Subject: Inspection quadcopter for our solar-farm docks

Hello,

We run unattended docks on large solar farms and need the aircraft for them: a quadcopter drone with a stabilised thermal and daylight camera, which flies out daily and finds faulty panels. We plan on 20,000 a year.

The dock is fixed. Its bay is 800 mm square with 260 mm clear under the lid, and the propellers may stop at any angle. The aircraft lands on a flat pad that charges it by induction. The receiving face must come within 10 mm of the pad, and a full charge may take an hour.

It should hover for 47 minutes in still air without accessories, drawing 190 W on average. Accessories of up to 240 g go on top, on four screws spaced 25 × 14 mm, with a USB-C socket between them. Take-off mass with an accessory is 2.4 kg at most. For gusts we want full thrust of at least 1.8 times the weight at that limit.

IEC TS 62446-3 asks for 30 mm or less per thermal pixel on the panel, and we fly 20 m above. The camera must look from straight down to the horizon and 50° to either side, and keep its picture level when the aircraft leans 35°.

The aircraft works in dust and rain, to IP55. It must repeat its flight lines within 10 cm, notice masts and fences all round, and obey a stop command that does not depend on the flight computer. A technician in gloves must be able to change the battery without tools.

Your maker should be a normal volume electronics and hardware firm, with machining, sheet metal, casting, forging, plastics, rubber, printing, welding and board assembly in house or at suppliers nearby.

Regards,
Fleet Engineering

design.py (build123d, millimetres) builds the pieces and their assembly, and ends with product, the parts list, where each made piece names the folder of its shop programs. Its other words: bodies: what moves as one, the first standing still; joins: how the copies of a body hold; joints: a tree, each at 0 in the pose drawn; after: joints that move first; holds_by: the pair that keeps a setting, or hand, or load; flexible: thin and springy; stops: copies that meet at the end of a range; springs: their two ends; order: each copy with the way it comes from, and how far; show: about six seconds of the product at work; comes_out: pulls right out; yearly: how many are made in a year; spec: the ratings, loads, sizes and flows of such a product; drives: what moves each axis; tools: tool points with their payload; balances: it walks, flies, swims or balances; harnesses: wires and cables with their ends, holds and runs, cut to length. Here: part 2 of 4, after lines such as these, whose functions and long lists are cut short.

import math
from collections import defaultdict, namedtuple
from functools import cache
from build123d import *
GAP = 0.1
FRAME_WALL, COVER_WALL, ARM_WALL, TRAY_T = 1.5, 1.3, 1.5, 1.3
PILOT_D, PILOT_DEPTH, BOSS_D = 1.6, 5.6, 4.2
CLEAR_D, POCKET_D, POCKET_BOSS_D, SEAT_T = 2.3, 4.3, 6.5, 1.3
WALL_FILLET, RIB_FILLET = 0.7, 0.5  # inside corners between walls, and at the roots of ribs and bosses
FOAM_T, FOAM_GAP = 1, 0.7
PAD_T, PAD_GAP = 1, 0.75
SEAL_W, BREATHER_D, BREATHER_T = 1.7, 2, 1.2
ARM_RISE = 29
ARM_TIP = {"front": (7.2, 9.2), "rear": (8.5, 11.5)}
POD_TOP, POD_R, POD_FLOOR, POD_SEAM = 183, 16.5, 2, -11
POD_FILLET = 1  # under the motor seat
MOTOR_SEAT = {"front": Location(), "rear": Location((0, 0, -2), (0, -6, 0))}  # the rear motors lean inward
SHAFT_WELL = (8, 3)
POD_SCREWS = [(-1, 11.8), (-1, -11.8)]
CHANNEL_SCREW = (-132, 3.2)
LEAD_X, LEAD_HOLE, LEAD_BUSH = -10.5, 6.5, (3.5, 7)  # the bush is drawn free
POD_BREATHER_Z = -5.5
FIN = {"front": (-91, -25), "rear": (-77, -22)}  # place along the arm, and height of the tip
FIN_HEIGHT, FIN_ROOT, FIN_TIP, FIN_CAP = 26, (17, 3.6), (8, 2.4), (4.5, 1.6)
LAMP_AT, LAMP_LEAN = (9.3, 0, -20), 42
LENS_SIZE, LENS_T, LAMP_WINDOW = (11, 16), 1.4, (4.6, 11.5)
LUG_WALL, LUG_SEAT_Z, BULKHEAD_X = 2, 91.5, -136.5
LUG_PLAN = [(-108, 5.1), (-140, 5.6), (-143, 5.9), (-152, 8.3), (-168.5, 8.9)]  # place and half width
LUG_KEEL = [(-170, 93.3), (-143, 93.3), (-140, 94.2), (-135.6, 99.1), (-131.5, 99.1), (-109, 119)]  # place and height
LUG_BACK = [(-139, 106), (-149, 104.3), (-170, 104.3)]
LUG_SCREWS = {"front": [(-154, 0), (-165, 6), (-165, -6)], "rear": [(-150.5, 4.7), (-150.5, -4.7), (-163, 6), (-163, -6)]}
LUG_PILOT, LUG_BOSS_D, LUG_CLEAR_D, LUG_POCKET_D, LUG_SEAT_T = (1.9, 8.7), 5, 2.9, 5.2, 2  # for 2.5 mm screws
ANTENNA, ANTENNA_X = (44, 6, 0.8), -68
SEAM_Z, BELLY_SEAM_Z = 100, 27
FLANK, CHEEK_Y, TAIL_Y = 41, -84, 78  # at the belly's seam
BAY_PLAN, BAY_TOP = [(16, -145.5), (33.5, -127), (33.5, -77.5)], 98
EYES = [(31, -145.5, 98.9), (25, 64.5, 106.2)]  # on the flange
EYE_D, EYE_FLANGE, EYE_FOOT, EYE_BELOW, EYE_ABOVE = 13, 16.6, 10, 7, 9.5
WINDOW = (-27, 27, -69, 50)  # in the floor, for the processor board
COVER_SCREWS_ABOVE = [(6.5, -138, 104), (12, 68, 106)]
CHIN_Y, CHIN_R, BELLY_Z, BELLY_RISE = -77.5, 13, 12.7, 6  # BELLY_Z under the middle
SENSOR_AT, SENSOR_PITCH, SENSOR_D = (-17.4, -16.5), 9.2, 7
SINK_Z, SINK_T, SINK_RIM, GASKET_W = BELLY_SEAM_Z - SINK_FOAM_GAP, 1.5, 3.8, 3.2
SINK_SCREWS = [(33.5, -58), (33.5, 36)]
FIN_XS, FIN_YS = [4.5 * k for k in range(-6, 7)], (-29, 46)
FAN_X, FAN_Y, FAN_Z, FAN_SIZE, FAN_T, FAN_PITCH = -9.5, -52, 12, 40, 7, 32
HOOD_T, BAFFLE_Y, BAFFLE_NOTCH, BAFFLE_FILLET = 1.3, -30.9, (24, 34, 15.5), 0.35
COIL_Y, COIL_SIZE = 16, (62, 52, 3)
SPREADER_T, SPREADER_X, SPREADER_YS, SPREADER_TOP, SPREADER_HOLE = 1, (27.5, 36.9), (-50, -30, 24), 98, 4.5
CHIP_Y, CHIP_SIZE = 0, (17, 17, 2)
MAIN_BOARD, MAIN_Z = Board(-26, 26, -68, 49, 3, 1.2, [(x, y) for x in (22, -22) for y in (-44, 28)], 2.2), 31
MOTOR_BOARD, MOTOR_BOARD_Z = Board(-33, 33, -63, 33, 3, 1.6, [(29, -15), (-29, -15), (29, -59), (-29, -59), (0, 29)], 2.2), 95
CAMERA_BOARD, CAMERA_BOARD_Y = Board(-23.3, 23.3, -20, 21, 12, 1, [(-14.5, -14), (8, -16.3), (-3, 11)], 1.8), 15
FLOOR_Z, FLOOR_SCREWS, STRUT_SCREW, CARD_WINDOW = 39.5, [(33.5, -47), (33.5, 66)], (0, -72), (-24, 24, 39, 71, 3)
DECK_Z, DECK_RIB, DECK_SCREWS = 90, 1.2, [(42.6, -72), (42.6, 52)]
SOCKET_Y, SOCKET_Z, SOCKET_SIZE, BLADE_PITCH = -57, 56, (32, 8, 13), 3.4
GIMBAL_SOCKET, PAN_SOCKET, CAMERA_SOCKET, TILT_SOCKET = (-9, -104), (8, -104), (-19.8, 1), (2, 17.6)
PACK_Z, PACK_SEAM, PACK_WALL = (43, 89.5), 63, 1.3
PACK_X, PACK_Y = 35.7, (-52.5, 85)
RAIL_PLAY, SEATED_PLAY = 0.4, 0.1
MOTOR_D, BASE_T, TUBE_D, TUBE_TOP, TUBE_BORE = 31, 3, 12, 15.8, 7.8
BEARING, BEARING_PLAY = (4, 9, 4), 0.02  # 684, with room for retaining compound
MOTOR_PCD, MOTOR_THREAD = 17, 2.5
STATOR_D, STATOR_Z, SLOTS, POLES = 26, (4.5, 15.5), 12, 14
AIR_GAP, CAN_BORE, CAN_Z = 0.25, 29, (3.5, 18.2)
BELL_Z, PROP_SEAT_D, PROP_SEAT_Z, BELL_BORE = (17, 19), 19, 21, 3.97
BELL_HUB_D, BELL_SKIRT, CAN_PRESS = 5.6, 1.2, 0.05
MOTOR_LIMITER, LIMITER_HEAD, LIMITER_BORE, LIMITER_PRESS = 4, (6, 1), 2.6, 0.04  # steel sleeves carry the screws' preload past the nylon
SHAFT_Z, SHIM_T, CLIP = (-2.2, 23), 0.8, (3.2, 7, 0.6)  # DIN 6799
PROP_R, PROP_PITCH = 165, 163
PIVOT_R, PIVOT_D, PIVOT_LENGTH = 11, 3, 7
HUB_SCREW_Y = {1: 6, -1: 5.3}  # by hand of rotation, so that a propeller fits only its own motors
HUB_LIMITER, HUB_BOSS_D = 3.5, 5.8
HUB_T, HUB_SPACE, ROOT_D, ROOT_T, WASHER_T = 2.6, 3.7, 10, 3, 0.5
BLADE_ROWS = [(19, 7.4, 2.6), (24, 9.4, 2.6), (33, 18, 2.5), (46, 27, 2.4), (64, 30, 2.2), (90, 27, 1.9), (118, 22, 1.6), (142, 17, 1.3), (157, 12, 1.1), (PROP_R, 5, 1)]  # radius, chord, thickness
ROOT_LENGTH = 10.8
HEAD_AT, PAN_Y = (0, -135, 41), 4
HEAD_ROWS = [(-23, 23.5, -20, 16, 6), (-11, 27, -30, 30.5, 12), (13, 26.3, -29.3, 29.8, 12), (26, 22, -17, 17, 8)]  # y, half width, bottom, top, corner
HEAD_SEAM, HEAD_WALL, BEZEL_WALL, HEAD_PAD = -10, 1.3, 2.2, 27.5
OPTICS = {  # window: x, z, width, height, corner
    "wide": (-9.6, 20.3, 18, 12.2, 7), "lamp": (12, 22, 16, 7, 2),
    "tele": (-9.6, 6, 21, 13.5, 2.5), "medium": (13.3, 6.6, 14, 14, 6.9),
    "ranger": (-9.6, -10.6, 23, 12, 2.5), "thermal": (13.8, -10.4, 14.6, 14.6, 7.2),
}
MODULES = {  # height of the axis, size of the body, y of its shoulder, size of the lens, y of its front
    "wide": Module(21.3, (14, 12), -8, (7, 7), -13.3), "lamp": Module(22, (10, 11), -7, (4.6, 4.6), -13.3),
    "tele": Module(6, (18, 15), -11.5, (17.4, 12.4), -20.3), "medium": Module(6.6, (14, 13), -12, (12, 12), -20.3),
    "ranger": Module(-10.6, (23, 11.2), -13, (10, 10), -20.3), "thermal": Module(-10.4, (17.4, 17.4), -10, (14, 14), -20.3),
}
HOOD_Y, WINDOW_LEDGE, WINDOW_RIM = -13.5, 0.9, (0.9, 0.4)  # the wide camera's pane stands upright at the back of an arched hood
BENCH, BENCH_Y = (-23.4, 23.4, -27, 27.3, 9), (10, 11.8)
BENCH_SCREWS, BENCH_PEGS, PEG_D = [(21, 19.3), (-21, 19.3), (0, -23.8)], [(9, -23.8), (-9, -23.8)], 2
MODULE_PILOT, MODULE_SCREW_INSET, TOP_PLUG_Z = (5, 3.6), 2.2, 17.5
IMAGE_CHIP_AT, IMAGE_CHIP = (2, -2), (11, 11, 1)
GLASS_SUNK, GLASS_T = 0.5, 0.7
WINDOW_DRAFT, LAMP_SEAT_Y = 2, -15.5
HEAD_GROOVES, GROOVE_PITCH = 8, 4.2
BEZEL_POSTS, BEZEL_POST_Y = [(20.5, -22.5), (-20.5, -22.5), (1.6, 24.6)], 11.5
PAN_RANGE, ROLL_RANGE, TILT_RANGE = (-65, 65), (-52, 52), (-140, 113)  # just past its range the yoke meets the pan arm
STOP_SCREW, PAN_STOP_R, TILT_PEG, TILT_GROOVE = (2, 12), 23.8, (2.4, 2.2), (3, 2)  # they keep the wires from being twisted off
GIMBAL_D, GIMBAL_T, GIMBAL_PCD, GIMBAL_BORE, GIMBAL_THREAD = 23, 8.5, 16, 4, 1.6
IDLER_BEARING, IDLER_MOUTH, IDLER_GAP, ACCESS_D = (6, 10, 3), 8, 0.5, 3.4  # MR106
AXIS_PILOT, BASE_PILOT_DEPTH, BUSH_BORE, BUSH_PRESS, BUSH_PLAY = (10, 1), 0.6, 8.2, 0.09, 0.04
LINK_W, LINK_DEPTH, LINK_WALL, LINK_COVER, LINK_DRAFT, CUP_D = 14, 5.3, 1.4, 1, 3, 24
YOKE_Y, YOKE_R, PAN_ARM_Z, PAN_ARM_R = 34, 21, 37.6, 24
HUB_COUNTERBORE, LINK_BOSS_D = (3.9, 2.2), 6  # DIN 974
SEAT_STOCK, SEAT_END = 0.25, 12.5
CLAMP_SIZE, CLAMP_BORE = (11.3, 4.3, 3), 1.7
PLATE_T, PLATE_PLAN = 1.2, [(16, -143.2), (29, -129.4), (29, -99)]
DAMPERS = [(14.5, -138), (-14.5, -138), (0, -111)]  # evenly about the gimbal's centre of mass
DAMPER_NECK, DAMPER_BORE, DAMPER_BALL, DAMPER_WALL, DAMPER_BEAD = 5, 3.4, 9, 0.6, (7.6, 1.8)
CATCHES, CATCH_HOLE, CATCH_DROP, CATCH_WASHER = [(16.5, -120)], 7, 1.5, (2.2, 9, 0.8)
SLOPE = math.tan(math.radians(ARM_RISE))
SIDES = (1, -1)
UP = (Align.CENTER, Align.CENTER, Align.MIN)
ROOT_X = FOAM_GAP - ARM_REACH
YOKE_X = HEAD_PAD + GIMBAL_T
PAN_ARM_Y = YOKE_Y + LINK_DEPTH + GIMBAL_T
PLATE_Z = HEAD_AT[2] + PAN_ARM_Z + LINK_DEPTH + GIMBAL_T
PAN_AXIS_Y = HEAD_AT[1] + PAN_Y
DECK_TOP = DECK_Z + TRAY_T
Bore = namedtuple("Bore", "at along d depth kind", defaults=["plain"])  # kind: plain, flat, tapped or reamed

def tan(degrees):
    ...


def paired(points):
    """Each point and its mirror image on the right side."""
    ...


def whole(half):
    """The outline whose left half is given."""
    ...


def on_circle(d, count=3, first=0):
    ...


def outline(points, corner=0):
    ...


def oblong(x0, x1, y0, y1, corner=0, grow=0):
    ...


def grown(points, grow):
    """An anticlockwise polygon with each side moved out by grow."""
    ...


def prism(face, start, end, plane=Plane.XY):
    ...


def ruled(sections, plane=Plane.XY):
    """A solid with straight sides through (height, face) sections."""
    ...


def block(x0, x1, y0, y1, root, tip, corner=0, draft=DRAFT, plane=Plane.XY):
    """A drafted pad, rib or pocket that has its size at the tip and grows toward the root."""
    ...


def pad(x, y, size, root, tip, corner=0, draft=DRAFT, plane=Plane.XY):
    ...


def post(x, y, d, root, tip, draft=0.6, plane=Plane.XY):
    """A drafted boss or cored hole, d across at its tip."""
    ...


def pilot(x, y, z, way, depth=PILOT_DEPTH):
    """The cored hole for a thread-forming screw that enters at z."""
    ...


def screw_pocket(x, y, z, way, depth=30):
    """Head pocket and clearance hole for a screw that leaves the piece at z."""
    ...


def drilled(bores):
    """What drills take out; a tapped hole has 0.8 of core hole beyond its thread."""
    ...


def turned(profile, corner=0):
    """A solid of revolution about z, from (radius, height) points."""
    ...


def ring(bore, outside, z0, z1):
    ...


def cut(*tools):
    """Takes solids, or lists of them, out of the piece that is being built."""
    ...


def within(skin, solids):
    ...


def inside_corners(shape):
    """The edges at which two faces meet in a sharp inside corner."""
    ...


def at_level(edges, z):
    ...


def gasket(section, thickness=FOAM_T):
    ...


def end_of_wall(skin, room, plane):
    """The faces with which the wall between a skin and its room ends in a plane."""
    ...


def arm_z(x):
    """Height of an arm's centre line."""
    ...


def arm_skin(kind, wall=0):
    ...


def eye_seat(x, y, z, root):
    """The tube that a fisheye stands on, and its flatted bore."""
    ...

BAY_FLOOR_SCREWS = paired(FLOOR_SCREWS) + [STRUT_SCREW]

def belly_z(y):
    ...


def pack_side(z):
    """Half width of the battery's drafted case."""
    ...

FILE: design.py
def make_bay_floor():
    top, y0, y1, rail_z = FLOOR_Z + TRAY_T, PACK_Y[0] + 1, TAIL_Y - 4, PACK_Z[0] + 3.5
    half, back, nose, strut = SOCKET_SCREWS[0][0], SOCKET_Y - SOCKET_SIZE[1] / 2, STRUT_SCREW[1] - 2.6, 3.4
    beams = (FLOOR_SCREWS[0][1] - 3.3, FLOOR_SCREWS[0][1] + 3.3)
    with BuildPart() as tray:
        add(block(-PACK_X - 1.8, PACK_X + 1.8, y0, y1, FLOOR_Z, top, 2))
        add([block(-half - 3, half + 3, back, y0 + 3, FLOOR_Z, top, 1), block(-strut - 1.5, strut + 1.5, nose, y0, FLOOR_Z, top, 1)])
        # Runners and rails for the battery; the rails close in before the plug arrives
        add([block(x - 0.6, x + 0.6, beams[0], end, top - 0.5, PACK_Z[0] - 0.05, 0.3) for x, end in paired([(strut, CARD_WINDOW[2] - 1), (26, y1 - 1)])])
        loose, close, outer = pack_side(rail_z) + RAIL_PLAY, pack_side(rail_z) + SEATED_PLAY, PACK_X + 1.4
        plan = [(close, y0 + 10), (outer, y0 + 10), (outer, y1 - 12), (loose, y1 - 12), (loose, y0 + 34), (close, y0 + 24)]
        rail = ruled([(top - 0.5, outline(grown(plan, 0.06))), (rail_z, outline(plan))])
        add([rail, rail.mirror(Plane.YZ)])
        # Stand for the battery socket. Two gussets back the socket and lead its push to the front screw; two cross beams lead it to the side screws.
        add([pad(0, SOCKET_Y, (2 * half, 1.1), top - 0.5, SOCKET_Z, 0, 0.6)] + [pad(x, SOCKET_Y, (1.1, SOCKET_SIZE[1] - 1.6), top - 0.5, SOCKET_Z, 0, 0.6) for x in (-11, 11)])
        add([post(x, y, BOSS_D, top - 0.5, SOCKET_Z) for x, y in SOCKET_SCREWS])
        side_view = [(nose + 1, top - 0.5), (beams[0] - 0.2, top - 0.5), (beams[0] - 0.2, PACK_Z[0] - 0.3), (PACK_Y[0] - 0.5, PACK_Z[0] - 0.3), (PACK_Y[0] - 0.8, SOCKET_Z),
                     (back, SOCKET_Z), (back - 0.1, PACK_SEAM + 2), (back - 2.5, PACK_SEAM + 2), (nose + 1.1, top + 2)]
        add([block(x - 0.55, x + 0.55, nose - 1, beams[0], FLOOR_Z, PACK_SEAM + 3, 0, 0.5) & prism(outline(side_view), -9, 9, Plane.YZ) for x in (-strut, strut)])
        for y in beams:
            add([pad(0, y, (2 * PACK_X - 1, 1.1), FLOOR_Z + 0.6, z) for z in (FLOOR_Z - 3.3, PACK_Z[0] - 0.3)])
        corners = inside_corners(tray.part)
        roots = at_level(corners, top).filter_by(lambda edge: abs(edge.center().X) < loose + GAP) + at_level(corners, FLOOR_Z)
        fillet(roots + corners.filter_by(lambda edge: abs((edge @ 1 - edge @ 0).Z) > (SOCKET_Z - top) / 2), RIB_FILLET)
        cut([pilot(x, y, SOCKET_Z, -1, 8) for x, y in SOCKET_SCREWS], [post(x, y, CLEAR_D, FLOOR_Z - 1, top + 1, 0) for x, y in BAY_FLOOR_SCREWS])
        cut(prism(oblong(*CARD_WINDOW), FLOOR_Z - 1, top + 1))  # with the battery out, a finger reaches the memory card
    return tray.part


SOCKET_SCREWS = paired([(SOCKET_SIZE[0] / 2 + 2.5, SOCKET_Y)])


def make_deck():
    top, (eye_x, eye_y, eye_z), (post_x, post_y, _) = DECK_TOP, EYES[1], COVER_SCREWS_ABOVE[1]
    posts = [(x, y, MOTOR_BOARD_Z) for x, y in MOTOR_BOARD.holes] + paired(COVER_SCREWS_ABOVE[1:])
    with BuildPart() as deck:
        with BuildSketch(Plane.XY.offset(DECK_Z)):
            add(oblong(-SPREADER_X[1], SPREADER_X[1], -74.8, TAIL_Y - 3, 2))
            with Locations(*[(x - math.copysign(4, x), y) for x, y in paired(DECK_SCREWS)]):
                SlotOverall(14.4, 6.4)
            with Locations(*paired(DECK_SCREWS)):
                Circle(CLEAR_D / 2, mode=Mode.SUBTRACT)
            # Way for the wires from below
            add(outline(whole([(34.5, -72.3), (34.5, -63), (13.5, -63), (13.5, -51)]), 2), mode=Mode.SUBTRACT)
        extrude(amount=TRAY_T)
        add([block(x - 0.6, x + 0.6, -45, 30, DECK_Z + 0.5, DECK_Z - 3.5) for x, in paired([(PACK_X + 0.5,)])])
        fillet(at_level(inside_corners(deck.part), DECK_Z).filter_by_position(Axis.X, -PACK_X, PACK_X), RIB_FILLET)
        add([prism(outline([(-49, DECK_Z + 0.2), (-48, PACK_Z[1] + SEATED_PLAY), (-30, PACK_Z[1] + SEATED_PLAY), (-20, DECK_Z + 0.2)]), x - 0.6, x + 0.6, Plane.YZ) for x in (-26, 26)])  # they hold the pack's nose down
        add([Pos(x, y) * ring(BOSS_D + 0.12, BOSS_D + 2, DECK_Z - 1.2, DECK_Z + 0.2) for x, y in paired(DECK_SCREWS[1:])])  # collars locate it on the frame's bosses
        # A frame of deep ribs ties the fisheyes' seats and the cover's posts to the rear screws
        rib_z, beam_y = eye_z - EYE_BELOW - 0.8, DECK_SCREWS[1][1]
        ribs = [(0, beam_y, (2 * DECK_SCREWS[1][0] - 5.4, DECK_RIB)), (0, post_y, (2 * eye_x - 1, DECK_RIB))]
        ribs += paired([(x, (SPREADER_YS[2] + 11 + y) / 2, (DECK_RIB, y - SPREADER_YS[2] - 11)) for x, y in ((post_x, post_y), (eye_x, eye_y - 4))])
        add([pad(x, y, size, top - 0.5, rib_z, 0, 0.6) for x, y, size in ribs])
        add([block(x - DECK_RIB / 2, x + DECK_RIB / 2, SPREADER_YS[2] + 0.5, beam_y, top - 0.5, rib_z, 0, 0.6) for x in (-PACK_X + 1, PACK_X - 1)])
        add([post(x, y, BOSS_D, top - 0.5, z) for x, y, z in posts])
        add([eye_seat(*eye, top - 0.5) for eye in paired(EYES[1:])])
        fillet(inside_corners(deck.part).filter_by(lambda edge: edge.center().Y > SPREADER_YS[2] and edge.center().Z > top - GAP), RIB_FILLET)
        cut([pilot(x, y, z, -1, 8) for x, y, z in posts])
    return deck.part


# ---------------------------------------------------------------- Arms

KNEE_X = (POD_SEAM - arm_z(0)) / SLOPE
ARM_COVER_SCREWS = [(x, y, POD_SEAM) for x, y in POD_SCREWS] + [(*CHANNEL_SCREW, LUG_KEEL[3][1] - POD_TOP - 0.2)]


def under_arm_seam(lift=0):
    """All that lies below the seam between an arm and its cover."""
    side_view = [(-220, arm_z(-220) + lift), (-220, -160), (60, -160), (60, POD_SEAM + lift), (KNEE_X, POD_SEAM + lift)]
    return prism(outline(side_view), -60, 60, Plane.XZ)


def antenna_place(kind):
    """Along the arm, under two ribs in its roof."""
    return Location((ANTENNA_X, 0, arm_z(ANTENNA_X) + ARM_TIP[kind][1] - 4.5), (0, -ARM_RISE, 0))


POD_BORE = [Bore((POD_R + 1, 0, POD_BREATHER_Z), (-1, 0, 0), BREATHER_D, 3.5)]


def arm_bores(kind):
    """The breather's hole, and the holes for the motor screws' sleeves, square to the seat."""
    seat = Plane(MOTOR_SEAT[kind])
    return POD_BORE + [Bore(tuple(seat.from_local_coords(p)), tuple(-seat.z_dir), MOTOR_LIMITER, POD_FLOOR + 0.2) for p in on_circle(MOTOR_PCD)]


def arm_root(core):
    """A channel that reaches into the body's socket; its walls pass a bulkhead and run on up the arm as ribs."""
    def form(plan, side_view, draft):
        walls = ruled([(z - POD_TOP, outline(grown(plan, (z - LUG_SEAT_Z) * tan(draft)))) for z in (90, 135)])
        return walls & prism(outline([(x, z - POD_TOP) for x, z in side_view]), -12, 12, Plane.XZ)

    lug = [(x, -w) for x, w in LUG_PLAN[::-1]] + LUG_PLAN
    bore = [(x + 4 * ((k == 0) - (k == len(LUG_PLAN) - 1)), w - LUG_WALL) for k, (x, w) in enumerate(LUG_PLAN)]
    beam = form(lug, LUG_KEEL + [(LUG_KEEL[-1][0], 134), (LUG_BACK[0][0] + 0.3, 134)] + LUG_BACK, 0.6)
    channel = form([(x, -w) for x, w in bore[::-1]] + bore, [(-170, 91), (-105, 91), (-105, 134.5), (BULKHEAD_X + 0.4, 134.5), (BULKHEAD_X, 105.5)] + [(x, z - LUG_WALL) for x, z in LUG_BACK], -0.6)
    channel = channel.solid().fillet(WALL_FILLET, [edge for edge in channel.edges() if (at := edge.center()).X < BULKHEAD_X + 1 and abs(at.Y) > 1 and at.Z > SEAM_Z + 1 - POD_TOP])
    bulkhead = prism(outline([(ROOT_X + 0.05, -88), (BULKHEAD_X - 0.4, -88), (BULKHEAD_X - 0.1, -64), (ROOT_X + 0.27, -64)]), -12, 12, Plane.XZ) - under_arm_seam(0.2)
    outside = prism(oblong(ROOT_X + 0.02, -100, -20, 20), -100, -40) - core
    return beam.fuse(bulkhead).cut(outside, channel)


@cache
def arm_moulding(kind):
    core, motor = arm_skin(kind, ARM_WALL / 2), Plane(MOTOR_SEAT[kind])
    seat, well = LUG_SEAT_Z - POD_TOP, motor.origin.Z - SHAFT_WELL[1]
    fin_x, fin_z = FIN[kind]
    fin = Solid.make_loft([Plane(Location((x, 0, z), (0, -ARM_RISE, 0))) * Wire.make_ellipse(size[0] / 2, size[1] / 2) for x, z, size in ((fin_x - 1, fin_z - FIN_HEIGHT, FIN_ROOT), (fin_x, fin_z - 3, FIN_TIP), (fin_x + 0.4, fin_z - 1, FIN_CAP))], ruled=True)
    with BuildPart() as arm:
        add(arm_skin(kind))
        add(fin)
        cut(arm_skin(kind, ARM_WALL))
        cut(under_arm_seam())
        fillet([edge for edge in inside_corners(arm.part) if abs(motor.to_local_coords(edge @ 0.5).Z + POD_FLOOR) < GAP], POD_FILLET)
        add(arm_root(core))
        # The lug's back is blended into the bulkhead, and the rear arm's deep ribs into its roof
        corners, (rib_end, half) = inside_corners(arm.part), LUG_PLAN[0]
        deep_ribs = corners.filter_by_position(Axis.X, BULKHEAD_X + LUG_WALL, rib_end).filter_by_position(Axis.Y, -half, half) if kind == "rear" else []
        fillet([corners.sort_by_distance((LUG_BACK[0][0], 0, LUG_BACK[0][1] - POD_TOP))[0], *deep_ribs], RIB_FILLET)
        add([post(x, y, LUG_BOSS_D, LUG_BACK[-1][1] - POD_TOP - 0.5, seat) for x, y in LUG_SCREWS[kind]])
        ribs = [pad(ANTENNA_X + x, 0, (1, 20), arm_z(ANTENNA_X + x) + 16, arm_z(ANTENNA_X + x)).split(Plane(antenna_place(kind)), Keep.TOP) for x in (-14, 14)]
        add(within(core, [post(x, y, BOSS_D, z + 24, z) for x, y, z in ARM_COVER_SCREWS] + ribs))
        cut([post(x, y, LUG_PILOT[0], seat - 1, seat + LUG_PILOT[1]) for x, y in LUG_SCREWS[kind]], [pilot(x, y, z, 1) for x, y, z in ARM_COVER_SCREWS])
        # Motor seat, with a closed well for the shaft's end
        add(post(0, 0, SHAFT_WELL[0] + 2.4, motor.origin.Z - 1, well - 1.2))
        holes = [(motor.from_local_coords((x, y, -POD_FLOOR / 2)), d) for x, y, d in [(LEAD_X, 0, LEAD_HOLE)] + [(x, y, 2.9) for x, y in on_circle(MOTOR_PCD)]]
        cut(post(0, 0, SHAFT_WELL[0], 1, well), [post(p.X, p.Y, d, p.Z - 1.4, p.Z + 1.4, 0) for p, d in holes])
    return arm.part


def arm(kind):
    with BuildPart() as piece:
        add(arm_moulding(kind))
        cut(drilled(arm_bores(kind)))
    return piece.part


def arm_cover(kind):
    with BuildPart() as cover:
        add(arm_skin(kind))
        cut(arm_skin(kind, ARM_WALL))
        add(within(arm_skin(kind, ARM_WALL / 2), [post(x, y, POCKET_BOSS_D, z - 20, z + (z == POD_SEAM)) for x, y, z in ARM_COVER_SCREWS]))
        add(under_arm_seam(), mode=Mode.INTERSECT)
        cut(*[screw_pocket(x, y, z, 1, 20) for x, y, z in ARM_COVER_SCREWS], pad(LAMP_AT[0] - 0.5, 0, LAMP_WINDOW, LAMP_AT[2] - 8, LAMP_AT[2] + 6, 1.5, 0))
    return cover.part


def make_front_arm():
    return arm("front")


def make_rear_arm():
    return arm("rear")


def make_front_arm_cover():
    return arm_cover("front")


def make_rear_arm_cover():
    return arm_cover("rear")


def root_gasket(kind):
    return gasket(end_of_wall(arm_skin(kind), arm_skin(kind, SEAL_W), Plane.YZ.offset(ROOT_X))[0])


def make_front_root_gasket():
    return root_gasket("front")


def make_rear_root_gasket():
    return root_gasket("rear")


def make_lamp_lens():
    with BuildPart() as lens:
        with BuildSketch():
            SlotOverall(LENS_SIZE[1], LENS_SIZE[0], rotation=90)
        extrude(amount=LENS_T)
        fillet(lens.edges().group_by(Axis.Z)[-1], 0.9)
    return lens.part


# ---------------------------------------------------------------- Rotor motors and propellers

BEARING_R = (BEARING[1] + BEARING_PLAY) / 2
BEARING_ZS = (0.6, TUBE_TOP - BEARING[2])  # the shoulder between them takes the thrust from the lower and the weight from the upper
BASE_OUTSIDE = [(TUBE_D / 2 - 0.4, TUBE_TOP), (TUBE_D / 2, TUBE_TOP - 0.4), (TUBE_D / 2, STATOR_Z[0]), (6.8, STATOR_Z[0]), (6.8, BASE_T), (MOTOR_D / 2 - 0.2, BASE_T), (MOTOR_D / 2, BASE_T - 0.2), (MOTOR_D / 2, 0)]
UPPER_SEAT = [(BEARING_R + 0.3, TUBE_TOP), (BEARING_R, TUBE_TOP - 0.3), (BEARING_R, BEARING_ZS[1]), (TUBE_BORE / 2, BEARING_ZS[1])]
LOWER_SEAT = [(BEARING_R + 0.3, 0), (BEARING_R, 0.3), (BEARING_R, BEARING_ZS[0] + BEARING[2]), (TUBE_BORE / 2, BEARING_ZS[0] + BEARING[2])]
BASE_BORES = [Bore((x, y, 0), (0, 0, 1), MOTOR_THREAD, BASE_T + 1, "tapped") for x, y in on_circle(MOTOR_PCD)] + [Bore((LEAD_X, 0, 0), (0, 0, 1), LEAD_HOLE, BASE_T + 0.5)]
SKIRT_R = (CAN_BORE + CAN_PRESS) / 2
BELL_OUTSIDE = [(SKIRT_R - 0.2, TUBE_TOP), (SKIRT_R, TUBE_TOP + 0.2), (SKIRT_R, CAN_Z[1]), (MOTOR_D / 2, CAN_Z[1]), (MOTOR_D / 2, BELL_Z[1] - 0.4)]
BELL_RECESS = (BELL_HUB_D, CAN_BORE - 2 * BELL_SKIRT)
BELL_CROWN = [(PROP_SEAT_D / 2 - 0.5, PROP_SEAT_Z), (PROP_SEAT_D / 2 + 0.5, BELL_Z[1]), (MOTOR_D / 2 - 0.4, BELL_Z[1]), (MOTOR_D / 2, BELL_Z[1] - 0.4)]
CLIP_Z = BEARING_ZS[0] - SHIM_T - CLIP[2]
GROOVE_W = CLIP[2] + 0.1


def make_motor_base():
    with BuildPart() as base:
        with BuildSketch(Plane.XZ):
            add(outline(BASE_OUTSIDE[::-1] + UPPER_SEAT + LOWER_SEAT[::-1]))
        revolve()
        cut(drilled(BASE_BORES))
    return base.part


def bell_bores(hand):
    return [Bore((0, side * HUB_SCREW_Y[hand], PROP_SEAT_Z), (0, 0, -1), MOTOR_THREAD, PROP_SEAT_Z - BELL_Z[0] + 1, "tapped") for side in SIDES]


def rotor_bell(hand):
    """The can is pressed onto its skirt, with retaining compound."""
    with BuildPart() as bell:
        with BuildSketch(Plane.XZ):
            add(outline(BELL_OUTSIDE + BELL_CROWN[-2::-1] + [(BELL_BORE / 2, PROP_SEAT_Z), (BELL_BORE / 2, TUBE_TOP + 0.3), (BELL_BORE / 2 + 0.3, TUBE_TOP)]))
        revolve()
        cut(ring(*BELL_RECESS, TUBE_TOP - 1, BELL_Z[0]), drilled(bell_bores(hand)))
    return bell.part


def make_anticlockwise_bell():
    return rotor_bell(1)


def make_clockwise_bell():
    return rotor_bell(-1)


def make_motor_limiter():
    return sleeve(LIMITER_BORE, MOTOR_LIMITER + LIMITER_PRESS, -POD_FLOOR, 0) + sleeve(LIMITER_BORE, LIMITER_HEAD[0], -POD_FLOOR - LIMITER_HEAD[1], -POD_FLOOR)


def sleeve(bore, outside, z0, z1):
    with BuildPart() as tube:
        with BuildSketch(Plane.XY.offset(z0)):
            Circle(outside / 2)
            Circle(bore / 2, mode=Mode.SUBTRACT)
        extrude(amount=z1 - z0)
    return tube.part


def make_rotor_can():
    with BuildPart() as can:
        add(sleeve(CAN_BORE, MOTOR_D, *CAN_Z))
        chamfer(can.edges().group_by(Axis.Z)[-1], 0.2)
    return can.part


def make_motor_shaft():
    with BuildPart() as shaft:
        with Locations((0, 0, SHAFT_Z[0])):
            Cylinder(BEARING[0] / 2, SHAFT_Z[1] - SHAFT_Z[0], align=UP)
        chamfer(shaft.edges().filter_by(GeomType.CIRCLE), 0.3)
        cut(ring(CLIP[0], 5, CLIP_Z, CLIP_Z + GROOVE_W))
    return shaft.part


def make_bearing_inner_ring():
    return sleeve(BEARING[0], 5.6, 0, BEARING[2])


def make_bearing_outer_ring():
    return sleeve(5.8, BEARING[1], 0, BEARING[2]).cut(ring(5, 7.6, -1, 0.3), ring(5, 7.6, BEARING[2] - 0.3, 5))


def make_shim():
    """Its thickness is picked to take up the rotor's end play."""
    return sleeve(BEARING[0] + 0.05, 5.6, BEARING_ZS[0] - SHIM_T, BEARING_ZS[0])


def make_shaft_clip():
    with BuildPart() as clip:
        with BuildSketch():
            Circle(CLIP[1] / 2)
            Circle(CLIP[0] / 2, mode=Mode.SUBTRACT)
            Polygon((0, -1.2), (4, -1.7), (4, 1.7), (0, 1.2), align=None, mode=Mode.SUBTRACT)
        extrude(amount=CLIP[2])
    return clip.part


def stator_core(bore, outside, z0, z1, teeth):
    with BuildPart() as core:
        with BuildSketch(Plane.XY.offset(z0)):
            Circle(outside / 2)
            Circle(outside / 2 - 0.8, mode=Mode.SUBTRACT)
            with PolarLocations(outside / 2, teeth):
                Rectangle(3, 1.5, mode=Mode.SUBTRACT)
            with PolarLocations(outside / 4 - 0.2, teeth, 180 / teeth):
                Rectangle(outside / 2 - 0.4, 1.8)
            Circle(bore / 2 + 1.3)
            Circle(bore / 2, mode=Mode.SUBTRACT)
        extrude(amount=z1 - z0)
    return core.part


def stator_winding(bore, outside, z0, z1, teeth, head):
    """A coil round each tooth, and the ring of wire that links them."""
    inner, outer = bore / 2 + 1.6, outside / 2 - 1.2
    half = lambda r: r * tan(180 / teeth) - 0.45
    with BuildPart() as winding:
        with BuildSketch(Plane.XY.offset(z0 - head)), PolarLocations(0, teeth, 180 / teeth):
            Polygon((inner, -half(inner)), (outer, -half(outer)), (outer, half(outer)), (inner, half(inner)), align=None)
        extrude(amount=z1 - z0 + 2 * head)
        with BuildSketch(Plane.XY.offset(z0)), PolarLocations(outside / 2, teeth, 180 / teeth):
            Rectangle(outside - bore, 1.8)
        extrude(amount=z1 - z0, mode=Mode.SUBTRACT)
        add(ring(2 * inner + 0.8, 2 * outer - 0.6, z0 - head, z0 - head / 2))
    return winding.part


def magnet_ring(bore, outside, z0, z1, poles):
    with BuildPart() as magnets:
        with BuildSketch(Plane.XY.offset(z0)):
            Circle(outside / 2)
            Circle(bore / 2, mode=Mode.SUBTRACT)
            with PolarLocations(bore / 2 - 0.3, poles):
                Rectangle(outside - bore, 0.9, mode=Mode.SUBTRACT)
        extrude(amount=z1 - z0)
    return magnets.part


def make_stator():
    return stator_core(TUBE_D + 0.04, STATOR_D, *STATOR_Z, SLOTS)


def make_winding():
    return stator_winding(TUBE_D + 0.04, STATOR_D, *STATOR_Z, SLOTS, 0.9)


def make_magnet_ring():
    return magnet_ring(STATOR_D + 2 * AIR_GAP, CAN_BORE - 0.04, *STATOR_Z, POLES)


def hub_half(hand):
    """Two of these, face to face, hold the blades' pins; two knurled sleeves, pressed through both, make the propeller one unit."""
    ys = [side * HUB_SCREW_Y[hand] for side in SIDES]
    with BuildPart() as hub:
        with BuildSketch():
            with Locations((PIVOT_R, 0), (-PIVOT_R, 0)):
                Circle(ROOT_D / 2 + 0.3)
            with Locations(*[(0, y) for y in ys]):
                Circle(HUB_BOSS_D / 2 + 0.5)
            make_hull()
        extrude(amount=HUB_T)
        add([post(0, y, HUB_BOSS_D, HUB_T - 0.5, HUB_T + HUB_SPACE / 2) for y in ys])
        pin_floor = HUB_T + (HUB_SPACE - PIVOT_LENGTH) / 2 - 0.05
        cut([post(0, y, HUB_LIMITER, -1, 6, 0) for y in ys], post(0, 0, BEARING[0] + 0.1, -1, 3, 0), [post(side * PIVOT_R, 0, PIVOT_D, HUB_T + 1, pin_floor, 0) for side in SIDES])
    return hub.part


def make_anticlockwise_hub_half():
    return hub_half(1)


def make_clockwise_hub_half():
    return hub_half(-1)


def fold(hand):
    """How far a blade folds until its root meets the hub's spacer."""
    y = HUB_SCREW_Y[hand]
    return round(180 - math.degrees(math.atan2(y, PIVOT_R) + math.asin(((ROOT_D + HUB_BOSS_D) / 2 + 0.02) / math.hypot(y, PIVOT_R))), 1)


def blade_plane(radius, hand):
    """A blade section's plane: x toward the leading edge. hand 1 turns anticlockwise, seen from above."""
    angle = math.degrees(math.atan(PROP_PITCH / (2 * math.pi * max(radius, 58)))) * min(max((radius - 24) / 22, 0), 1)
    sweep = 7 * (max(radius - 90, 0) / (PROP_R - 90)) ** 3
    return Plane((radius - PIVOT_R, -hand * sweep, 0), (0, hand, tan(angle)), (hand, 0, 0))


def blade_line(chord, thickness, side):
    """The back (side 1), camber line (0) or face (-1) of a section, from the leading edge."""
    shares = [(0, 0), (0.12, 0.72), (0.35, 1), (0.7, 0.65), (1, 0)]
    return [(chord * (0.45 - t), 0.12 * max(chord - 9, 0) * t * (1 - t) + side * (0.3 + (thickness / 2 - 0.3) * full), 0) for t, full in shares]


def blade(hand):
    sections = []
    for radius, chord, thickness in BLADE_ROWS:
        back, face = blade_line(chord, thickness, 1), blade_line(chord, thickness, -1)[::-1]
        sections.append(blade_plane(radius, hand) * Wire([Edge.make_spline(back), Edge.make_line(back[-1], face[0]), Edge.make_spline(face), Edge.make_line(face[-1], back[0])]))
    with BuildPart() as piece:
        with BuildSketch(Plane.XY.offset(-ROOT_T / 2)):
            Circle(ROOT_D / 2)
            Rectangle(ROOT_LENGTH, ROOT_D, align=(Align.MIN, Align.CENTER))
            Circle(PIVOT_D / 2 + 0.1, mode=Mode.SUBTRACT)
        extrude(amount=ROOT_T)
        add(Solid.make_loft(sections))
    return piece.part


def make_anticlockwise_blade():
    return blade(1)


def make_clockwise_blade():
    return blade(-1)


# ---------------------------------------------------------------- Gimbal

ALONG_Y = Plane((0, 0, 0), (1, 0, 0), (0, -1, 0))  # sketches in x and z; their height is -y
# The seats at the ends and middle of the two links: on the inner face, z outward, x along the wires' channel
PAN_SEAT = Plane((0, PAN_Y, PAN_ARM_Z), (0, 1, 0), (0, 0, 1))
ROLL_SEAT = Plane((0, PAN_ARM_Y, 0), (0, 0, 1), (0, 1, 0))
YOKE_SEAT = Plane((0, YOKE_Y, 0), (-1, 0, 0), (0, 1, 0))
TILT_SEATS = [Plane((side * YOKE_X, 0, 0), (0, 1, 0), (side, 0, 0)) for side in SIDES]
GIMBAL_SCREWS = on_circle(GIMBAL_PCD, first=60)
FLIP = Rot(180, 0, 0)
PAN_MOTOR = PAN_SEAT.offset(LINK_DEPTH + GIMBAL_T).location * FLIP
ROLL_MOTOR = ROLL_SEAT.location * FLIP
TILT_MOTOR = TILT_SEATS[0].offset(-GIMBAL_T).location
GIMBAL_LEAD_X = 7.5


def link_section(part):
    """Across a link: its channel's outside or inside, or the cover."""
    w, lean = LINK_W / 2, LINK_DEPTH * tan(LINK_DRAFT)
    half = {"outside": [(w, 0), (w - lean, LINK_DEPTH)], "inside": [(w - LINK_WALL - lean, LINK_WALL), (w - LINK_WALL, LINK_DEPTH + 1)], "cover": [(w - lean, LINK_DEPTH), (w - lean - 0.3, LINK_DEPTH + LINK_COVER)]}[part]
    return half, [(0, half[0][1]), *[(x + (CUP_D - LINK_W) / 2, z) for x, z in half], (0, half[1][1])]


def link_form(name, part):
    """The bent band of the pan arm or the yoke, with a round cup at each seat."""
    band, cup = link_section(part)
    if name == "yoke":
        seats, turns, radius = [TILT_SEATS[0], YOKE_SEAT, TILT_SEATS[1]], [(YOKE_X, YOKE_Y, 0), (-YOKE_X, YOKE_Y, 0)], YOKE_R
    else:
        seats, turns, radius = [PAN_SEAT, ROLL_SEAT], [(0, PAN_ARM_Y, PAN_ARM_Z)], PAN_ARM_R
    with BuildLine() as path:
        FilletPolyline(seats[0].origin, *turns, seats[-1].origin, radius=radius)
    across = Plane(seats[0].origin, seats[0].y_dir, seats[0].x_dir)
    return Solid.sweep(across * outline(whole(band)), path.wire()).fuse(*[seat * turned(cup) for seat in seats]).clean()


def seat_bores(seat, d=1.8, depth=LINK_WALL + 0.5, start=0):
    way = -1 if start else 1
    return [Bore(tuple(seat.from_local_coords((x, y, start))), tuple(seat.z_dir * way), d, depth) for x, y in GIMBAL_SCREWS]


def wire_bore(seat, x, d, kind="plain"):
    return Bore(tuple(seat.from_local_coords((x, 0, LINK_WALL))), tuple(-seat.z_dir), d, LINK_WALL + 0.5, kind)


PAN_ARM_BORES = seat_bores(PAN_SEAT, depth=LINK_DEPTH + 0.5) + seat_bores(ROLL_SEAT, start=LINK_WALL) + [wire_bore(ROLL_SEAT, 0, 8), wire_bore(ROLL_SEAT, GIMBAL_LEAD_X, 4.5)]

YOKE_BORES = seat_bores(YOKE_SEAT, depth=LINK_DEPTH + 0.5) + [bore for seat in TILT_SEATS for bore in seat_bores(seat, start=LINK_WALL) + [wire_bore(seat, 0, AXIS_PILOT[0], "reamed")]]


def link_casting(name, hub):
    with BuildPart() as link:
        add(link_form(name, "outside"))
        cut(link_form(name, "inside"))
        add([post(x * 1.04, y * 1.04, LINK_BOSS_D, LINK_WALL - 0.5, LINK_DEPTH, LINK_DRAFT, hub) for x, y in GIMBAL_SCREWS])
        cut([post(x, y, HUB_COUNTERBORE[0], -0.5, HUB_COUNTERBORE[1], LINK_DRAFT, hub) for x, y in GIMBAL_SCREWS])
    return link.part


def seat_draft(inset=0):
    """All that lies outside the drafted inner face of the yoke's left arm."""
    face = [(YOKE_X + inset - SEAT_STOCK - (y + CUP_D / 2) * tan(1.2), y) for y in (30, -20)]
    return prism(outline([(YOKE_X + 2, -20), (YOKE_X + 2, 30), *face]), -20, 20)


@cache
def yoke_casting():
    side_view = post(0, 0, CUP_D + GAP, YOKE_X - 2, YOKE_X + 1.2, 0, Plane.YZ).fuse(prism(oblong(0, YOKE_Y - YOKE_R + 6.5, -(LINK_W + GAP) / 2, (LINK_W + GAP) / 2), YOKE_X - 2, YOKE_X + GAP, Plane.YZ))
    with BuildPart() as link:
        add(link_casting("yoke", YOKE_SEAT))
        stock = side_view & seat_draft()
        add([stock, stock.mirror(Plane.YZ)])
        add(prism(oblong(-1.5, 1.5, YOKE_Y, YOKE_Y + 1.8), -(CUP_D + GAP) / 2, 1 - CUP_D / 2))  # land for the gate
    return link.part


def link_cover(name, hub):
    """One cover runs from the hub's motor to the end of the link."""
    with BuildPart() as cover:
        add(link_form(name, "cover"))
        cut(prism(oblong(-CUP_D / 2, CUP_D / 2 + GAP, -20, 20), 0, 10, hub))
    return cover.part.solids().sort_by(Axis.X)[-1]


def make_pan_arm():
    with BuildPart() as link:
        add(link_casting("pan arm", PAN_SEAT))
        cut(drilled(PAN_ARM_BORES))
    return link.part


def make_roll_yoke():
    with BuildPart() as link:
        add(yoke_casting())
        cut(prism(oblong(-YOKE_X, YOKE_X, -20, SEAT_END), -20, 20), drilled(YOKE_BORES))
    return link.part


def make_pan_arm_cover():
    return link_cover("pan arm", PAN_SEAT)


def make_yoke_cover():
    return link_cover("yoke", YOKE_SEAT)


def make_wire_clamp():
    """A slit block that fills a link's channel; the wires are potted in it, which shuts the way into the head."""
    with BuildPart() as clamp:
        with BuildSketch(Plane.XY.offset(-CLAMP_SIZE[2] / 2)):
            RectangleRounded(*CLAMP_SIZE[:2], 0.4)
            Circle(CLAMP_BORE / 2, mode=Mode.SUBTRACT)
            Rectangle(1, CLAMP_SIZE[1], align=(Align.CENTER, Align.MIN), mode=Mode.SUBTRACT)
        extrude(amount=CLAMP_SIZE[2])
    return clamp.part


IDLER_LENGTH = GIMBAL_T + IDLER_BEARING[2] + 0.3
IDLER_OUTSIDE = [(IDLER_BEARING[0] / 2 - 0.3, IDLER_LENGTH), (IDLER_BEARING[0] / 2, IDLER_LENGTH - 0.3), (IDLER_BEARING[0] / 2, GIMBAL_T - IDLER_GAP), (GIMBAL_D / 2 - 0.5, GIMBAL_T - IDLER_GAP), (GIMBAL_D / 2, GIMBAL_T - 1)]
IDLER_LEAD_IN = [(GIMBAL_D / 2 - 0.4, 0), (GIMBAL_D / 2, 0.4)]
IDLER_RECESS = [(AXIS_PILOT[0] / 2, 0), (AXIS_PILOT[0] / 2, AXIS_PILOT[1]), (IDLER_MOUTH / 2, AXIS_PILOT[1])]
IDLER_BORES = [Bore((x, y, 0), (0, 0, 1), GIMBAL_THREAD, 3.5, "tapped") for x, y in GIMBAL_SCREWS]
GROOVE_ENDS = (1.5 - TILT_RANGE[1], -TILT_RANGE[0] - 1.5)  # the peg's play makes up the rest


def make_idler():
    """It carries the head's right side. Its journal has no shoulder: pushed in, it lets the head into the yoke with 0.3 to spare, and its screws draw it out again."""
    with BuildPart() as idler:
        with BuildSketch(Plane.XZ):
            add(outline(IDLER_LEAD_IN + IDLER_OUTSIDE[::-1] + [(GIMBAL_BORE / 2 + 0.3, IDLER_LENGTH), (GIMBAL_BORE / 2, IDLER_LENGTH - 0.3), (GIMBAL_BORE / 2, AXIS_PILOT[1] + (IDLER_MOUTH - GIMBAL_BORE) / 2)] + IDLER_RECESS[::-1]))
        revolve()
        with BuildSketch(Plane.XY.offset(GIMBAL_T - IDLER_GAP)):
            SlotArc(Edge.make_circle(GIMBAL_PCD / 2, start_angle=GROOVE_ENDS[0], end_angle=GROOVE_ENDS[1]), TILT_GROOVE[0])
        extrude(amount=-TILT_GROOVE[1], mode=Mode.SUBTRACT)
        cut(drilled(IDLER_BORES))
    return idler.part


def make_axis_bush():
    """A hollow dowel through the yoke's wall: it centres the tilt motor or the idler, and keeps the wires off the metal."""
    with BuildPart() as bush:
        add([sleeve(BUSH_BORE, AXIS_PILOT[0] + BUSH_PRESS, 0, LINK_WALL), sleeve(BUSH_BORE, AXIS_PILOT[0] - BUSH_PLAY, -AXIS_PILOT[1], 0)])
        chamfer(bush.edges().group_by(Axis.Z)[0].sort_by(SortBy.RADIUS)[-1], 0.3)
        fillet(bush.edges().group_by(Axis.Z)[-1].sort_by(SortBy.RADIUS)[0], 0.5)
    return bush.part


def make_idler_inner_ring():
    return sleeve(IDLER_BEARING[0], 7.2, 0, IDLER_BEARING[2])


def make_idler_outer_ring():
    return sleeve(7.5, IDLER_BEARING[1], 0, IDLER_BEARING[2])


@cache
def head_form(wall=0):
    rows = [(y + wall * dy, w - wall, low + wall * dz, high - wall * dz, r - wall) for (y, w, low, high, r), (dy, dz) in zip(HEAD_ROWS, ((1, 0.4), (0.4, 1), (-0.4, 1), (-1, 0.4)))]
    form = ruled([(-y, oblong(-w, w, low, high, r)) for y, w, low, high, r in rows], ALONG_Y)
    if wall:
        return form
    for (y, *_), radius in zip(HEAD_ROWS, (1.2, 2, 4, 4)):
        form = form.fillet(radius, [e for e in form.edges() if abs(e.center().Y - y) < 0.01 and e.bounding_box().size.Y < 0.01])
    return form


def window(name, grow=0):
    x, z, width, height, corner = OPTICS[name]
    if name != "wide":
        return oblong(x - width / 2, x + width / 2, z - height / 2, z + height / 2, corner, grow)
    arch = oblong(x - width / 2, x + width / 2, z - height / 2, z + height / 2, 0, grow)
    for end, radius in ((-1, corner), (0, 1.5)):
        arch = arch.fillet_2d(radius + grow, arch.vertices().group_by(Axis.Y)[end])
    return arch


def window_core(name, grow=0):
    """The drafted way through the bezel, with its size where the pane sits."""
    seat = -{"wide": HOOD_Y, "lamp": LAMP_SEAT_Y}.get(name, HEAD_ROWS[0][0] + GLASS_SUNK + GLASS_T)
    return ruled([(height, window(name, grow + (height - seat) * tan(WINDOW_DRAFT))) for height in (10.5, 24)], ALONG_Y)


def module_plug(name):
    return OPTICS[name][0], min(MODULES[name].z, TOP_PLUG_Z)


def module_screws(name):
    """In opposite corners of its back, or above a plug that lies at the lower edge."""
    module = MODULES[name]
    dx, dz = (size / 2 - MODULE_SCREW_INSET for size in module.body)
    return [(OPTICS[name][0] + side * dx, module.z + (dz if module.z > TOP_PLUG_Z else -side * dz)) for side in SIDES]


HOUSING_BORES = (
    [Bore((x, BEZEL_POST_Y + 2, z), (0, -1, 0), 1.8, 2.5) for x, z in BEZEL_POSTS]
    + [Bore((x, BENCH_Y[1], z), (0, 1, 0), GIMBAL_THREAD, 4, "tapped") for x, z in BENCH_SCREWS]
    + seat_bores(TILT_SEATS[0], depth=3, start=-GIMBAL_T)
    + [Bore((HEAD_PAD, GIMBAL_LEAD_X, 0), (-1, 0, 0), 4.5, 3)]
    + seat_bores(TILT_SEATS[1], ACCESS_D, 4.4, start=-GIMBAL_T)  # a driver reaches the tilt motor's screws through these
    + [Bore((-HEAD_PAD, 0, 0), (1, 0, 0), 8.6, 4.4)]
)
BEARING_SEAT = Bore((-HEAD_PAD, 0, 0), (1, 0, 0), IDLER_BEARING[1] + BEARING_PLAY, IDLER_BEARING[2], "flat")
BEZEL_BORES = [Bore((x, BEZEL_POST_Y, z), (0, -1, 0), GIMBAL_THREAD, 4, "tapped") for x, z in BEZEL_POSTS]
MODULE_SCREWS = [at for name in MODULES for at in module_screws(name)]
BOARD_SEAT_Y = CAMERA_BOARD_Y - CAMERA_BOARD.thickness
BENCH_BORES = ([Bore((x, BENCH_Y[0], z), (0, 1, 0), 1.8, 2.3) for x, z in MODULE_SCREWS + BENCH_SCREWS]
               + [Bore((x, BENCH_Y[0], z), (0, 1, 0), PEG_D + 0.15, 2.3) for x, z in BENCH_PEGS]
               + [Bore((x, BOARD_SEAT_Y, z), (0, -1, 0), GIMBAL_THREAD, 4.8, "tapped") for x, z in CAMERA_BOARD.holes])


@cache
def housing_casting():
    with BuildPart() as housing:
        add(head_form())
        cut(head_form(HEAD_WALL))
        # Pads for the tilt motor and the idler bearing, outside and inside
        add([post(0, 0, GIMBAL_D - 1.5, side * 25.8, side * HEAD_PAD, 10, Plane.YZ) for side in SIDES])
        add(post(GIMBAL_PCD / 2, 0, TILT_PEG[0], 0.5 - HEAD_PAD, -HEAD_PAD - TILT_PEG[1], 2, Plane.YZ))
        add(post(0, 0, AXIS_PILOT[0] - GAP, HEAD_PAD - 0.5, HEAD_PAD + BASE_PILOT_DEPTH - GAP, 3, Plane.YZ) - post(0, 0, 7, HEAD_PAD + 1, HEAD_PAD, 3, Plane.YZ))  # the tilt motor's pilot
        add(within(head_form(HEAD_WALL / 2), [post(x, z, 5.6, -28, -BEZEL_POST_Y, 2, ALONG_Y) for x, z in BEZEL_POSTS]
                   + [post(x, z, 3.8, -28, -BENCH_Y[1], 2, ALONG_Y) for x, z in BENCH_SCREWS + BENCH_PEGS]
                   + [pad(*IMAGE_CHIP_AT, (IMAGE_CHIP[0], 3.4), -28, -CAMERA_BOARD_Y - IMAGE_CHIP[2] - PAD_GAP, 1, 3, ALONG_Y)]  # it takes the image processor's heat
                   + [block(-30, -24, -6.5, 6.5, -28, 7, 1, 1, ALONG_Y)]))
        add([post(x, z, PEG_D, -BENCH_Y[1] - 0.5, -BENCH_Y[0] - 0.3, 2, ALONG_Y) for x, z in BENCH_PEGS])
        cut([post(x, z, 3.5, -27, -BEZEL_POST_Y - 2, 2, ALONG_Y) for x, z in BEZEL_POSTS])
        split(bisect_by=ALONG_Y.offset(-HEAD_SEAM), keep=Keep.BOTTOM)
    return housing.part


def make_camera_housing():
    with BuildPart() as housing:
        add(housing_casting())
        cut(drilled(HOUSING_BORES + [BEARING_SEAT]))
    return housing.part


@cache
def bezel_casting():
    with BuildPart() as bezel:
        add(head_form().split(ALONG_Y.offset(FOAM_GAP - HEAD_SEAM), Keep.TOP))
        cut(head_form(BEZEL_WALL))
        add(within(head_form(BEZEL_WALL / 2), [post(x, z, 3.6, 24, -BEZEL_POST_Y, 1, ALONG_Y) for x, z in BEZEL_POSTS]))
        add(within(head_form(BEZEL_WALL / 2), [ruled([(-HOOD_Y - 1.3, window("wide", 1.1)), (24, window("wide", 1.5))], ALONG_Y)]))
        face, flush = -HEAD_ROWS[0][0], [name for name in OPTICS if name != "wide"]
        add([ruled([(face - 0.2, window(name, WINDOW_RIM[0] + 0.2)), (face + WINDOW_RIM[1], window(name, WINDOW_RIM[0]))], ALONG_Y) for name in flush if name != "lamp"])
        cut(ruled([(-HOOD_Y, window("wide")), (24, window("wide", 0.25))], ALONG_Y))
        cut([window_core(name) - head_form(GLASS_SUNK + GLASS_T) for name in flush])
        cut([window_core(name, -WINDOW_LEDGE) for name in OPTICS])
        grooves = [pad((k - (HEAD_GROOVES - 1) / 2) * GROOVE_PITCH, -27.5, (1.6, 9), 24, 11.9, 0.5, 1, ALONG_Y) for k in range(HEAD_GROOVES)]
        cut([groove - head_form(1) for groove in grooves])
    return bezel.part


def make_camera_bezel():
    with BuildPart() as bezel:
        add(bezel_casting())
        cut(drilled(BEZEL_BORES))
    return bezel.part


def make_bezel_gasket():
    _, half, low, high, corner = HEAD_ROWS[1]
    return gasket(oblong(-half, half, low, high, corner, -0.1) - oblong(-half, half, low, high, corner, -0.1 - SEAL_W))


def glass(name):
    if name == "wide":
        return prism(window(name, -0.1), -HOOD_Y, GLASS_T - HOOD_Y, ALONG_Y)
    with BuildPart() as pane:
        add(prism(window(name, -0.1), 11.2, 24, ALONG_Y) & head_form(GLASS_SUNK))
        cut(head_form(GLASS_SUNK + GLASS_T))
    return pane.part


def optical_module(name):
    """A sensor body on the optical frame, a lens up to its window, and behind it a floating plug, drawn with its socket, whose shroud is its pilot."""
    x, _, width, _, _ = OPTICS[name]
    z, body, shoulder, lens, front = MODULES[name]
    with BuildPart() as module:
        add([pad(x, z, body, -BENCH_Y[0], -shoulder, 1, 0, ALONG_Y), pad(*module_plug(name), MODULE_PILOT, 1 - BENCH_Y[0], -BOARD_SEAT_Y, 0.8, 0, ALONG_Y)])
        with BuildSketch(ALONG_Y.offset(-shoulder)), Locations((x, z)), GridLocations(width / 2 - 0.5, 0, 2 if name == "ranger" else 1, 1):
            Circle(lens[0] / 2) if lens[0] == lens[1] else RectangleRounded(*lens, 2)
        extrude(amount=shoulder - front)
        cut([post(*at, GIMBAL_THREAD, -BENCH_Y[0], 3 - BENCH_Y[0], 0, ALONG_Y) for at in module_screws(name)])
    return module.part


@cache
def bench_casting(stock=0):
    front, back = stock - BENCH_Y[0], -BENCH_Y[1]
    with BuildPart() as bench:
        add(block(*BENCH[:4], front, back, BENCH[4], 2, ALONG_Y))
        add([post(x, z, 3.8, back + 0.5, -BOARD_SEAT_Y, 3, ALONG_Y) for x, z in CAMERA_BOARD.holes])
        cut([pad(*module_plug(name), [size + 0.05 for size in MODULE_PILOT], back - GAP, front + GAP, 0.8, 2, ALONG_Y) for name in MODULES])
        # Room for the two wire sockets and the bezel's posts
        cut([pad(x, z, size, back - GAP, front + GAP, 0.8, 2, ALONG_Y) for x, z, size in ((CAMERA_SOCKET[0] - 2, CAMERA_SOCKET[1], (8, 10.6)), (TILT_SOCKET[0], TILT_SOCKET[1] + 4.6, (7.4, 14)))],
            [post(x, z, 7, back - GAP, front + GAP, 2, ALONG_Y) for x, z in BEZEL_POSTS[:2]])
    return bench.part


def make_optical_frame():
    """All six modules are screwed to its milled face. It holds their common aim, and leads their heat to the housing."""
    with BuildPart() as bench:
        add(bench_casting())
        cut(drilled(BENCH_BORES))
    return bench.part


def make_gimbal_plate():
    with BuildPart() as plate:
        with BuildSketch():
            add(outline(whole(PLATE_PLAN), 3))
            for x, y, d in PLATE_HOLES:
                with Locations((x, y)):
                    Circle(d / 2, mode=Mode.SUBTRACT)
        extrude(amount=PLATE_T)
    return plate.part


PAN_STOPS = paired([(x, PAN_AXIS_Y + y) for y, x in on_circle(2 * PAN_STOP_R, 1, PAN_RANGE[1] + math.degrees(math.asin((LINK_W + STOP_SCREW[0] - 0.2) / 2 / PAN_STOP_R)))])
PLATE_HOLES = [(x, y, STOP_SCREW[0] + 0.1) for x, y in PAN_STOPS] + [(x, y, DAMPER_NECK) for x, y in DAMPERS] + [(x, y, CATCH_HOLE) for x, y in paired(CATCHES)] + [(y, PAN_AXIS_Y + x, 1.8) for x, y in GIMBAL_SCREWS] + [(0, PAN_AXIS_Y, 6), (0, PAN_AXIS_Y + GIMBAL_LEAD_X, 4)]
DAMPER_SPAN = BAY_TOP - PLATE_Z - PLATE_T


def damper_room(grow=0):
    """The hollow ball, open below only: the solid upper neck plugs the hull."""
    r, half = DAMPER_BALL / 2 - DAMPER_WALL + grow, DAMPER_SPAN / 2 - 0.5 - DAMPER_WALL + grow
    ball = post(0, 0, 2 * r, -half, half, 0)
    return ball.fillet(half - 0.1, ball.edges().filter_by(GeomType.CIRCLE))


def make_damper():
    """Of 50 Shore A, 1.5 N/mm: on three of them the gimbal swings at 21 Hz, a third of the rotors' speed."""
    def end(wall):
        neck, bead, foot = DAMPER_NECK / 2, DAMPER_BEAD[0] / 2, DAMPER_SPAN / 2
        return turned([(0, 0), (neck + 0.5, 0), (neck + 0.5, foot), (neck, foot), (neck, foot + wall), (bead, foot + wall), (bead, foot + wall + 0.9), (neck - 0.2, foot + wall + DAMPER_BEAD[1]), (0, foot + wall + DAMPER_BEAD[1])])

    with BuildPart() as damper:
        add([damper_room(DAMPER_WALL), end(FRAME_WALL), end(PLATE_T).mirror(Plane.XY)])
        cut(damper_room(), post(0, 0, DAMPER_BORE, 0, -9, 0))
    return damper.part


def make_gimbal_motor_base():
    return turned([(3.6, BASE_PILOT_DEPTH), (AXIS_PILOT[0] / 2, BASE_PILOT_DEPTH), (AXIS_PILOT[0] / 2, 0), (GIMBAL_D / 2, 0), (GIMBAL_D / 2, 2.6), (10.6, 2.6), (10.6, 1.6), (4.7, 1.6), (4.7, 6), (4, 6), (4, 1), (3.6, 1)]).cut(*[post(x, y, GIMBAL_THREAD, -1, 2, 0) for x, y in GIMBAL_SCREWS])


def make_gimbal_encoder():
    return sleeve(9.4, 21.2, 1.6, 2.3).cut(*[post(x, y, 2.4, 0, 3, 0) for x, y in GIMBAL_SCREWS])


def make_gimbal_stator():
    return stator_core(9.4, 18.6, 3.2, 5.5, 9)


def make_gimbal_winding():
    return stator_winding(9.4, 18.6, 3.2, 5.5, 9, 0.5)


def make_gimbal_bearing():
    return sleeve(5.06, 8, 0, 2)


def make_gimbal_rotor():
    bore, pilot_r, floor = GIMBAL_BORE / 2, AXIS_PILOT[0] / 2, GIMBAL_T - AXIS_PILOT[1]
    cup = [(bore, 0.4), (2.5, 0.4), (2.5, 6.5), (10.7, 6.5), (10.7, 2.9), (GIMBAL_D / 2, 2.9), (GIMBAL_D / 2, GIMBAL_T - 0.4), (GIMBAL_D / 2 - 0.4, GIMBAL_T), (pilot_r, GIMBAL_T), (pilot_r, floor), (bore + 0.7, floor), (bore, floor - 0.7)]
    return turned(cup).fuse(ring(4.5, 6.2, 0.4, 0.95)).cut(*[post(x, y, GIMBAL_THREAD, 6, 9, 0) for x, y in GIMBAL_SCREWS])


def make_gimbal_magnets():
    return magnet_ring(19.1, 21.4, 3, 5.8, 12)


# ---------------------------------------------------------------- Cooling

SINK_UNDER = SINK_Z - SINK_T
FAN_SCREWS = [(FAN_X - side * FAN_PITCH / 2, FAN_Y + side * FAN_PITCH / 2) for side in SIDES]
COIL_PLACE = Location((0, COIL_Y, belly_z(COIL_Y) + COVER_WALL + 0.4), (BELLY_RISE, 0, 0))
SENSOR_TOP = 21
SINK_BORES = ([Bore((x, y, MAIN_Z), (0, 0, -1), 2, 3.6, "tapped") for x, y in MAIN_BOARD.holes]
              + [Bore((x, y, FAN_Z + FAN_T), (0, 0, 1), 2, 4, "tapped") for x, y in FAN_SCREWS])


@cache
def sink_casting(stock=0):
    coil_top = Plane(COIL_PLACE).offset(COIL_SIZE[2])
    fins = [block(x - 0.6, x + 0.6, SENSOR_AT[1] + 9 if x < -4 else FIN_YS[0], FIN_YS[1], SINK_UNDER + 0.5, 10, 0, 1.5) for x in FIN_XS]
    with BuildPart() as sink:
        with BuildSketch(Plane.XY.offset(SINK_UNDER)):
            add(oblong(*WINDOW, 4, SINK_RIM))
            add(oblong(FAN_X - FAN_SIZE / 2 - 0.6, FAN_X, FAN_Y - FAN_SIZE / 2 - 0.6, FAN_Y, 3))
            with Locations(*[(x - math.copysign(3, x), y) for x, y in paired(SINK_SCREWS)]):
                SlotOverall(11.8, 5.8)
        extrude(amount=SINK_T)
        add([fin.split(coil_top, Keep.TOP) for fin in fins])
        # A hood on the fan's rim, open aft only, turns all its air into the fins
        hood = pad(FAN_X, FAN_Y, (FAN_SIZE, FAN_SIZE), SINK_UNDER + 0.5, FAN_Z + FAN_T, 2.5, 2)
        add(hood - pad(FAN_X, FAN_Y + 5, (FAN_SIZE - 2 * HOOD_T - 0.6, FAN_SIZE + 10 - 2 * HOOD_T - 0.6), FAN_Z + FAN_T - GAP, SINK_UNDER + 0.6, 1, 3))
        add([pad(x + math.copysign(0.6, x - FAN_X), y, (5.6, 4.4), SINK_UNDER + 0.5, FAN_Z + FAN_T, 1, 2) for x, y in FAN_SCREWS]
            + [pad(SENSOR_AT[0], SENSOR_AT[1] + side * 3.5, (18, 2), SINK_UNDER + 0.5, SENSOR_TOP, 0.8, 3) for side in SIDES]
            + [post(x, y, 4.4, SINK_Z - 0.5, MAIN_Z + stock, 2) for x, y in MAIN_BOARD.holes]
            + [post(x, y, 5, SINK_Z - 0.5, BELLY_SEAM_Z, 3) for x, y in paired(SINK_SCREWS)]  # these limit the gasket's squeeze
            + [pad(0, CHIP_Y, CHIP_SIZE, SINK_Z - 0.5, MAIN_Z - CHIP_SIZE[2] - PAD_GAP + stock, 1.5, 5)])
        cut([post(x, y, 2.5, SINK_UNDER - 0.2, BELLY_SEAM_Z + 0.2, 0) for x, y in paired(SINK_SCREWS)])
    return sink.part


def make_heat_sink():
    with BuildPart() as sink:
        add(sink_casting())
        cut(drilled(SINK_BORES))
    return sink.part
